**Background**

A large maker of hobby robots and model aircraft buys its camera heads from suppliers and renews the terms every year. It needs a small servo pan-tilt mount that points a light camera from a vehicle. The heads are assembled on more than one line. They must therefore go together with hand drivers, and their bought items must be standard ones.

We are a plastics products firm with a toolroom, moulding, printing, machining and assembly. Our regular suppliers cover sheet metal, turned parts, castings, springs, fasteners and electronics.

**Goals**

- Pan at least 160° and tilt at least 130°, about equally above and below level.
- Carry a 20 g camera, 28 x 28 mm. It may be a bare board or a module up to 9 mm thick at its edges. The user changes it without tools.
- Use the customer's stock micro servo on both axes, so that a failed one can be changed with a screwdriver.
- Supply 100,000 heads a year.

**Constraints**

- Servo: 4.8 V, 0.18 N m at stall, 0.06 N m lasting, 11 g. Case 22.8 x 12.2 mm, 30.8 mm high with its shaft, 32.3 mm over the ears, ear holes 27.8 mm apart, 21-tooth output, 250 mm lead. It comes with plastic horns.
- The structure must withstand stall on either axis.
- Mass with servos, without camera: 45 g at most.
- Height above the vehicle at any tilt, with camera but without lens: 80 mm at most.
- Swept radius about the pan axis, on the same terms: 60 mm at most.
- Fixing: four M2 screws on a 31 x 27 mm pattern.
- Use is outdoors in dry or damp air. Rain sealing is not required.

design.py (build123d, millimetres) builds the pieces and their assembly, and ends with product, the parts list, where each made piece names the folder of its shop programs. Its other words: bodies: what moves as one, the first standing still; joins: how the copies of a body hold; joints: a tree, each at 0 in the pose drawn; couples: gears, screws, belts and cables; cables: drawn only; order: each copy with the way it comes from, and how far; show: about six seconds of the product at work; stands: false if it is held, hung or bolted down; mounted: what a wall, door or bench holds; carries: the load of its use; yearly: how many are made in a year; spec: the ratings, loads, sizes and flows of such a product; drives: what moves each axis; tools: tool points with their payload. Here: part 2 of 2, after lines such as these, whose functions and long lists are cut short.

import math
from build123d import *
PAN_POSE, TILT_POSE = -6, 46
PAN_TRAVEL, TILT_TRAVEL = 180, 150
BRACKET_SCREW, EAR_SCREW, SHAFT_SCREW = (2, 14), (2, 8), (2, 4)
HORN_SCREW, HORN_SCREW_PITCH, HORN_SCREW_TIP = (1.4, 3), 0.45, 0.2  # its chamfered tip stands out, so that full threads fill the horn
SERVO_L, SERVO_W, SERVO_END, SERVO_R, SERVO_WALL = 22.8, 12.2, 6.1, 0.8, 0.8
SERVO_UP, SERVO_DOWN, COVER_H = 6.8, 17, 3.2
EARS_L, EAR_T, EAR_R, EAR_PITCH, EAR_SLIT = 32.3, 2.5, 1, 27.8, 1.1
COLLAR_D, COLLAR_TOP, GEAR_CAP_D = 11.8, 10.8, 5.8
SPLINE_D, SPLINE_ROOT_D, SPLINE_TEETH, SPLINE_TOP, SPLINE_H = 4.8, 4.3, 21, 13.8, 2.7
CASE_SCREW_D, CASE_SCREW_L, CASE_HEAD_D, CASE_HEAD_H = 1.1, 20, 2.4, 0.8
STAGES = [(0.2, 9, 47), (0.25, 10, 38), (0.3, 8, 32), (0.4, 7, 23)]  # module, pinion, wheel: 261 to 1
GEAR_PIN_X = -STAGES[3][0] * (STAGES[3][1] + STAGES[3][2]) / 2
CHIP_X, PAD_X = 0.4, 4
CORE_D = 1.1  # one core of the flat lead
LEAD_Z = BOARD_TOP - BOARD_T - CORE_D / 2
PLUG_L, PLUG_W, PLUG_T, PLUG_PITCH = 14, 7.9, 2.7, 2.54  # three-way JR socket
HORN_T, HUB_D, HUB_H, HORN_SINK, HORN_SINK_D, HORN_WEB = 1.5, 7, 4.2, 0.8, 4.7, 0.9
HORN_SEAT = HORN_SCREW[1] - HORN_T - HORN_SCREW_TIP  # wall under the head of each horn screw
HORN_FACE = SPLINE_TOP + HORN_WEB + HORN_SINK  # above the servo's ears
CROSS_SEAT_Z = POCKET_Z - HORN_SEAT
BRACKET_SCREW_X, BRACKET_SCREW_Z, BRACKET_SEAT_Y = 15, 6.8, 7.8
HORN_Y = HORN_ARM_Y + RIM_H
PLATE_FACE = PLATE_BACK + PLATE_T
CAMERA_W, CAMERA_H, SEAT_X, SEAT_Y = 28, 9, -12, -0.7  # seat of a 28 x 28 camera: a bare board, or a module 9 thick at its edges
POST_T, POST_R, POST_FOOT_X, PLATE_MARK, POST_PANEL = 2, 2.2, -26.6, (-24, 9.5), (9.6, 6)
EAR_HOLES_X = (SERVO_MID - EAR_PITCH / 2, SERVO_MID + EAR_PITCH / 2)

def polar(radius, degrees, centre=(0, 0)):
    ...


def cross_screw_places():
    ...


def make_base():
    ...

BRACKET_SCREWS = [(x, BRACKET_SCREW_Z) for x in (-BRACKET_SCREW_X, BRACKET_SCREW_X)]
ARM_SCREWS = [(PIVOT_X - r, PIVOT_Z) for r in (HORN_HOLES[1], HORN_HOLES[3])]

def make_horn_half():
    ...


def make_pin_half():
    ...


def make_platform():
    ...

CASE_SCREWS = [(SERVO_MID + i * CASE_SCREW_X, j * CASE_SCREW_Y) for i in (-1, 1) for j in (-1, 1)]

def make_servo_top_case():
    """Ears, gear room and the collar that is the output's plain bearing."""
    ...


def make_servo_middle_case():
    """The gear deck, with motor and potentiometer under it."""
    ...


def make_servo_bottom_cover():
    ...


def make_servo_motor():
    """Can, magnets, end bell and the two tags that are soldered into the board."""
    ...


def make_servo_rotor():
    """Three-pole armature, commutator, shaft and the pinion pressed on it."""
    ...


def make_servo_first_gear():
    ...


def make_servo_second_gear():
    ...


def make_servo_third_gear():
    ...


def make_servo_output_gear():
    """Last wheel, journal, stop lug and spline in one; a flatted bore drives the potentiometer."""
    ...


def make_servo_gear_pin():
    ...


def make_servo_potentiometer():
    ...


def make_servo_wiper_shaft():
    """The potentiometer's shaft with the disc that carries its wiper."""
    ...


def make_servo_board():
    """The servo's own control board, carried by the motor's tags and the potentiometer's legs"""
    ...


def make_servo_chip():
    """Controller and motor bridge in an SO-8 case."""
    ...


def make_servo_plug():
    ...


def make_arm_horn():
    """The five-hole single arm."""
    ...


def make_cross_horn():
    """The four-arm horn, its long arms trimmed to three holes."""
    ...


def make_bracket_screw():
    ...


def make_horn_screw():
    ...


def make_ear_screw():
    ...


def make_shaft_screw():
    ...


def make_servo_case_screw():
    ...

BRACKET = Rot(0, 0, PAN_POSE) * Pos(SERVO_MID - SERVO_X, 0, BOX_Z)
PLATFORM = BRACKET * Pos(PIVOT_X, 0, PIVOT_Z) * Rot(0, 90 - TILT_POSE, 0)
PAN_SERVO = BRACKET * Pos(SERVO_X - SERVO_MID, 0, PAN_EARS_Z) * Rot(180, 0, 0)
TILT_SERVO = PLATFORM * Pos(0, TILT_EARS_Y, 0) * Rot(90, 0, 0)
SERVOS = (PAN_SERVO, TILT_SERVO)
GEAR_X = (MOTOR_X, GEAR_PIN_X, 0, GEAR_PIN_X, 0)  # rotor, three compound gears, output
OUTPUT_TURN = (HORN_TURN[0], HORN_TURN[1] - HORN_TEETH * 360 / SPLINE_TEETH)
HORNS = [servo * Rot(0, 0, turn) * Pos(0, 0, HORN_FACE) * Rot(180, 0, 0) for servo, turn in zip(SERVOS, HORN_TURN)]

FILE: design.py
def train(output_turn):
    """The turn of rotor, compound gears and output that brings all four stages into mesh."""
    turns = [output_turn]
    for k in (3, 2, 1, 0):
        _, pinion, wheel = STAGES[k]
        toward = 180 if GEAR_X[k] < GEAR_X[k + 1] else 0
        turns.insert(0, (toward + 180 + 180 / pinion - (turns[0] - toward) * wheel / pinion) % 360)
    return turns


GEARS = [[servo * Pos(x, 0, 0) * Rot(0, 0, turn) for x, turn in zip(GEAR_X, train(output))] for servo, output in zip(SERVOS, OUTPUT_TURN)]
# Each lead is 250 long and hangs free. Only its plug is held: the slack lies in loose turns on the bench, and the ends of travel draw up to 50 from it
COILS, COIL_R, COIL_STEP, COIL_QUARTERS, COIL_Z, COIL_DROP, PLUG_RUN = [(72, -40), (94, -22)], 6, 0.7, 9, 1.7, 2.5, 16
PLUGS = [Pos(x, y, 0) * Rot(0, 0, -90 * COIL_QUARTERS) * Pos(PLUG_RUN, COIL_R + COIL_QUARTERS * COIL_STEP) for x, y in COILS]

if __name__ == "__main__":
    top_case, middle_case, bottom_cover = make_servo_top_case(), make_servo_middle_case(), make_servo_bottom_cover()
    motor, rotor, gear_pin, output_gear = make_servo_motor(), make_servo_rotor(), make_servo_gear_pin(), make_servo_output_gear()
    first_gear, second_gear, third_gear = make_servo_first_gear(), make_servo_second_gear(), make_servo_third_gear()
    pot, wiper_shaft, board, chip = make_servo_potentiometer(), make_servo_wiper_shaft(), make_servo_board(), make_servo_chip()
    case_screw, plug, shaft_screw = make_servo_case_screw(), make_servo_plug(), make_shaft_screw()
    bracket_screw, ear_screw, horn_screw = make_bracket_screw(), make_ear_screw(), make_horn_screw()
    assembly = Compound(children=[
        Location() * make_base(),  # Base-1
        BRACKET * make_horn_half(),  # Horn half-1
        BRACKET * make_pin_half(),  # Pin half-1
        PLATFORM * make_platform(),  # Platform-1
        HORNS[0] * make_cross_horn(),  # Cross horn-1
        HORNS[1] * make_arm_horn(),  # Arm horn-1
        *[servo * top_case for servo in SERVOS],  # Servo top case
        *[servo * middle_case for servo in SERVOS],  # Servo middle case
        *[servo * bottom_cover for servo in SERVOS],  # Servo bottom cover
        *[servo * Pos(x, y, CASE_HEAD_H - SERVO_DOWN) * Rot(180, 0, 0) * case_screw for servo in SERVOS for x, y in CASE_SCREWS],  # Servo case screw
        *[servo * motor for servo in SERVOS],  # Servo motor
        *[places[0] * rotor for places in GEARS],  # Servo rotor
        *[places[1] * first_gear for places in GEARS],  # Servo first gear
        *[places[2] * second_gear for places in GEARS],  # Servo second gear
        *[places[3] * third_gear for places in GEARS],  # Servo third gear
        *[places[4] * output_gear for places in GEARS],  # Servo output gear
        *[places[4] * wiper_shaft for places in GEARS],  # Servo wiper shaft
        *[servo * Pos(GEAR_PIN_X, 0, 0) * gear_pin for servo in SERVOS],  # Servo gear pin
        *[servo * pot for servo in SERVOS],  # Servo potentiometer
        *[servo * board for servo in SERVOS],  # Servo board
        *[servo * chip for servo in SERVOS],  # Servo chip
        *[place * plug for place in PLUGS],  # Servo plug
        *[servo * Pos(0, 0, HORN_FACE - HORN_SINK) * shaft_screw for servo in SERVOS],  # Shaft screw, thread lock
        *[Pos(x, y, CROSS_SEAT_Z) * Rot(180, 0, 0) * horn_screw for x, y in cross_screw_places()],  # Horn screw
        *[BRACKET * Pos(x, HORN_T + HORN_SEAT - HORN_Y, z) * Rot(-90, 0, 0) * horn_screw for x, z in ARM_SCREWS],  # Horn screw
        *[BRACKET * Pos(x, BRACKET_SEAT_Y, z) * Rot(-90, 0, 0) * bracket_screw for x, z in BRACKET_SCREWS],  # Bracket screw
        *[TILT_SERVO * Pos(x, 0, EAR_T) * ear_screw for x in EAR_HOLES_X],  # Ear screw
    ])


def point(place, *xyz):
    return [round(v, 3) for v in (place * Pos(*xyz)).position]


def way(place, *xyz):
    return [round(v, 5) for v in (place * Pos(*xyz)).position - place.position]


def copies(name, *numbers):
    return [f"{name}-{n}" for n in numbers]


STALL_TORQUE = 0.18
SERVO = f"hobby servo micro 11 g, metal gears, {STALL_TORQUE} N m, 4.8 V"
SMOKE = "#332a25 plastic"
SERVO_PARTS = {  # material, finish, grams
    "Servo top case": ("PC", SMOKE, 1.0), "Servo middle case": ("PC", SMOKE, 1.3), "Servo bottom cover": ("PC", SMOKE, 0.4),
    "Servo case screw": ("steel", "zinc steel", 0.15), "Servo motor": ("steel", "zinc steel", 2.7), "Servo rotor": ("steel", "copper", 1.3),
    "Servo first gear": ("aluminium 7075-T6", "aluminium", 0.2), "Servo second gear": ("steel C45", "steel", 0.65),
    "Servo third gear": ("alloy steel 42CrMo4", "steel", 0.85),
    "Servo wiper shaft": ("brass", "brass", 0.2), "Servo gear pin": ("steel", "steel", 0.1), "Servo potentiometer": ("PBT-GF30", "black plastic", 0.3),
    "Servo board": ("FR4", "dark green plastic", 0.3), "Servo chip": ("epoxy", "black plastic", 0.1),
}
ROTATING = ("Servo rotor", "Servo first gear", "Servo second gear", "Servo third gear")


def servo_case(n):
    still = ("Servo top case", "Servo middle case", "Servo bottom cover", "Servo motor", "Servo gear pin", "Servo potentiometer", "Servo board", "Servo chip")
    return [f"{name}-{n}" for name in still] + copies("Servo case screw", *range(4 * n - 3, 4 * n + 1))


def servo_output(n):
    return [f"Servo output gear-{n}", f"Servo wiper shaft-{n}"]


def whole_servo(n):
    return servo_case(n) + servo_output(n) + [f"{name}-{n}" for name in ROTATING]


AXES = (("pan", "bracket"), ("tilt", "platform"))
SHAFT_AXES = [way(servo, 0, 0, 1) for servo in SERVOS]
ACROSS, BACK_ACROSS = way(BRACKET, 0, 1, 0), way(BRACKET, 0, -1, 0)
LEAD_DODGE = POST_R + 2 * CORE_D  # off its seat by so much, the tilt servo's lead passes the near post


def spindle(axis, name):
    return f"{axis} {name.removeprefix('Servo ')}"


def gear_couples(axis, n, output_sense):
    """The four meshes of one servo, from its output back to its rotor."""
    names = [*ROTATING, "Servo output gear"]
    return [{"follows": spindle(axis, names[k]), "drive": axis if k == 3 else spindle(axis, names[k + 1]),
             "ratio": -STAGES[k][2] / STAGES[k][1] * (output_sense if k == 3 else 1), "between": [f"{names[k]}-{n}", f"{names[k + 1]}-{n}"]} for k in (3, 2, 1, 0)]


def coil(centre):
    """The slack of one lead, lying on edge on the bench: it drops into the innermost turn and winds outward, clockwise."""
    turns = []
    for k in range(COIL_QUARTERS + 1):
        angle, drop = 90 - 90 * k, max(2 - k, 0) * COIL_DROP
        turns.append(("base", (*polar(COIL_R + k * COIL_STEP, angle, centre), COIL_Z + drop), (*polar(1, angle - 90), -0.2 * (drop > 0)), (0, 0, 1)))
    return turns


# The free run of each lead: body, point, heading, and the way across the ribbon toward its signal core. Both hang down the
# bracket's front, close to the pan axis and behind the camera's sweep, and run out from there in one long bow, below the lens.
LEAD_RUNS = [
    [("bracket", (14.8, 1.6, 13.8), (0.35, 0.15, -1), (0, 1, 0.2)), ("bracket", (21, 2.8, 7.5), (0.2, 0.1, -1), (0, 1, 0)),
     ("bracket", (25.5, 12, -3), (1, 0.9, -0.15), (-0.5, 0.6, 0.7)), ("base", (58.5, -14.5, 6.5), (1, -0.55, 0), (0, 0, 1)), *coil(COILS[0])],
    [("bracket", (21.5, 9, 5), (-0.1, 0.2, -1), (1, -0.3, 0)), ("bracket", (24.5, 16.5, -1), (1, 0.9, -0.45), (0.5, -0.3, 1)),
     ("base", (67.5, -4.5, 6.5), (1, -0.8, 0), (-0.4, -0.5, 1)), *coil(COILS[1])],
]
CORE_COLOURS = {-1: "#5a3420 plastic", 0: "#d9381a plastic", 1: "#f5a61c plastic"}  # ground, supply, signal


def lead_core(n, k):
    """One core of a servo's ribbon, from its pad on the board through the notch to its way in the plug."""
    servo, body, across = SERVOS[n], AXES[n][1], k * CORE_D * (1 if n else -1)
    through = [[body, point(servo, x, across, LEAD_Z), way(servo, 1, 0, 0)] for x in (PAD_X, SERVO_END)]
    for carrier, at, heading, side in LEAD_RUNS[n]:
        place, heading = BRACKET if carrier == "bracket" else Location(), Vector(heading).normalized()
        side = (Vector(side) - heading * heading.dot(Vector(side))).normalized()
        through.append([carrier, point(place * Pos(at), *(side * k * CORE_D)), way(place, *heading)])
    through.append(["base", point(PLUGS[n], 1.5, k * PLUG_PITCH, PLUG_T / 2), way(PLUGS[n], 1, 0, 0)])
    return {"d": CORE_D, "finish": CORE_COLOURS[k], "through": through}


product = {
    "name": "Servo",
    "yearly": 100000,
    "pieces": {
        **{name: {"folder": name.lower().replace(" ", "_"), "material": "PA6", "finish": "black plastic"} for name in ("Base", "Horn half", "Pin half", "Platform")},
        **{name: {"bought": SERVO, "material": material, "finish": finish, "grams": grams} for name, (material, finish, grams) in SERVO_PARTS.items()},
        "Servo output gear": {"bought": SERVO, "material": "aluminium 7075-T6", "finish": "aluminium", "grams": 0.7, "threads": [
            {"male": False, "d": SHAFT_SCREW[0], "pitch": 0.4, "from": [0, 0, SPLINE_TOP], "to": [0, 0, SPLINE_TOP - SHAFT_SCREW[1]]}]},
        "Servo plug": {"bought": "JR servo socket, 3 ways at 2.54 mm, 3 A", "material": "PA6", "finish": "black plastic", "grams": 0.3},
        "Cross horn": {"bought": "micro servo cross horn, 21 teeth, trimmed", "material": "acetal (POM)", "finish": "black plastic", "grams": 0.35},
        "Arm horn": {"bought": "micro servo arm horn, 21 teeth, 5 holes", "material": "acetal (POM)", "finish": "black plastic", "grams": 0.25},
        "Shaft screw, thread lock": {"bought": "ISO7045 M%gx%g" % SHAFT_SCREW, "finish": "zinc steel"},  # a dry patch on the thread
        "Horn screw": {"bought": "blunt thread-forming screw for plastics %g x %g, pan head" % HORN_SCREW, "material": "steel", "finish": "blackened steel", "grams": 0.07, "threads": [
            {"male": True, "d": HORN_SCREW[0], "pitch": -HORN_SCREW_PITCH, "from": [0, 0, 0], "to": [0, 0, -HORN_SCREW[1]]}]},
        "Bracket screw": {"bought": "TAPPING %gx%g" % BRACKET_SCREW, "finish": "zinc steel"},
        "Ear screw": {"bought": "TAPPING %gx%g" % EAR_SCREW, "finish": "blackened steel"},
    },
    "bodies": {
        "base": ["Base-1", "Cross horn-1", "Shaft screw, thread lock-1", *copies("Horn screw", 1, 2, 3, 4), *servo_output(1), *copies("Servo plug", 1, 2)],
        "bracket": ["Horn half-1", "Pin half-1", "Arm horn-1", "Shaft screw, thread lock-2", *copies("Horn screw", 5, 6), *copies("Bracket screw", 1, 2), *servo_case(1), *servo_output(2)],
        "platform": ["Platform-1", *copies("Ear screw", 1, 2), *servo_case(2)],
        **{spindle(axis, name): [f"{name}-{n}"] for n, (axis, _) in enumerate(AXES, 1) for name in ROTATING},
    },
    # The bracket screws draw the halves across their open seam onto the pan servo's ears and case.
    "joins": [[half, "Servo top case-1", "clamp"] for half in ("Horn half-1", "Pin half-1")],
    "joints": [
        {"name": "pan", "type": "hinge", "on": "base", "moves": "bracket", "at": point(PAN_SERVO, 0, 0, COLLAR_TOP), "axis": [0, 0, 1],
         "range": [-PAN_TRAVEL / 2 - PAN_POSE, PAN_TRAVEL / 2 - PAN_POSE]},
        {"name": "tilt", "type": "hinge", "on": "bracket", "moves": "platform", "at": point(PLATFORM, 0, 0, 0), "axis": BACK_ACROSS,
         "range": [-TILT_TRAVEL / 2 - TILT_POSE, TILT_TRAVEL / 2 - TILT_POSE]},
        *[{"name": spindle(axis, name), "type": "hinge", "on": body, "moves": spindle(axis, name), "at": point(SERVOS[n], x, 0, 0), "axis": SHAFT_AXES[n]}
          for n, (axis, body) in enumerate(AXES) for name, x in zip(ROTATING, GEAR_X)],
    ],
    "couples": gear_couples("pan", 1, 1) + gear_couples("tilt", 2, -1),
    # Stall torque and free speed of the servo at 4.8 V; a third of the stall torque for steady use.
    "drives": [{"joint": axis, "by": [f"Servo motor-{n}", f"Servo rotor-{n}"], "rated": 0.06, "peak": STALL_TORQUE, "speed": 500, "brake": False} for n, (axis, _) in enumerate(AXES, 1)],
    "tools": [{"on": "Platform-1", "at": point(PLATFORM, SEAT_X, SEAT_Y, PLATE_FACE), "payload_kg": 0.02}],
    # One rail: 4.8 to 6 V, 2 A, from the receiver or servo driver that the two plugs go on; cutting it stops both axes.
    # Each motor (0.8 A stalled) is driven by the chip on its own servo's board, which also reads its potentiometer;
    # both are soldered to that board. Each board takes ground, supply and a 50 Hz pulse by its own three-core lead.
    "cables": [lead_core(n, k) for n in (0, 1) for k in CORE_COLOURS],
    "carries": [{"on": ["Platform-1"], "newtons": 0.2}],
    "stands": False,
    "mounted": ["Base-1"],  # screwed to its vehicle or bench by four M2 screws, which are the user's
    # Each servo is powered and holds its middle (1.5 ms) while its spline enters the horn: the bracket then points along the base and
    # the camera looks 4 degrees above level, where grippers hold them; a tooth off shows as 17 degrees.
    # The tilt servo comes in behind its posts, so that its lead passes them, and once screwed on it keeps the pin in the lug.
    # The horn side is guided by the pan servo's ears for 3 mm before it meets the spline, and then the spigots.
    # For service the shaft screw comes off and the lug is levered over the pin, or the two bracket screws are undone as well.
    "order": [
        {"group": "horn side", "steps": [
            {"put": ["Horn half-1"]},
            {"put": ["Arm horn-1"], "from": BACK_ACROSS, "travel": 10},
            {"put": copies("Horn screw", 5, 6), "from": ACROSS, "travel": 10}]},
        {"group": "head", "steps": [
            {"put": ["Pin half-1"]},
            {"put": ["Platform-1"], "from": ACROSS, "travel": 45},
            {"put": whole_servo(2), "path": [way(PLATFORM, 0, 0, -LEAD_DODGE), way(BRACKET, 0, -40, 0)]},
            {"put": copies("Ear screw", 1, 2), "from": BACK_ACROSS, "travel": 20},
            {"put": whole_servo(1), "from": BACK_ACROSS, "travel": 35},
            {"put": ["@horn side"], "from": BACK_ACROSS, "travel": 25},
            {"put": copies("Bracket screw", 1, 2), "from": ACROSS, "travel": 25},
            {"put": ["Shaft screw, thread lock-2"], "from": BACK_ACROSS, "travel": 10}]},
        {"put": ["Base-1"]},
        {"put": ["Cross horn-1"], "from": [0, 0, 1], "travel": 15},
        {"put": copies("Horn screw", 1, 2, 3, 4), "from": [0, 0, -1], "travel": 10},
        {"put": ["@head"], "from": [0, 0, 1], "travel": 20},
        {"put": ["Shaft screw, thread lock-1"], "from": [0, 0, -1], "travel": 12},
        {"put": copies("Servo plug", 1, 2), "from": [0, 0, 1], "travel": 10},  # they come crimped on the servos' leads
    ],
    "show": [
        {"move": {"tilt": -TILT_POSE}, "seconds": 0.8},
        {"move": {"pan": -80}, "seconds": 1},
        {"move": {"pan": 90, "tilt": -25}, "seconds": 1.6},
        {"move": {"pan": 20, "tilt": -100}, "seconds": 1},
        {"move": {"pan": -30, "tilt": 25}, "seconds": 1.2},
        {"move": {"pan": 0, "tilt": 0}, "seconds": 0.7},
    ],
    "spec": {"grams": 38, "volts": 4.8, "use": "vehicle", "loads": [{"joint": axis, "newton_metres": STALL_TORQUE} for axis, _ in AXES]},
}
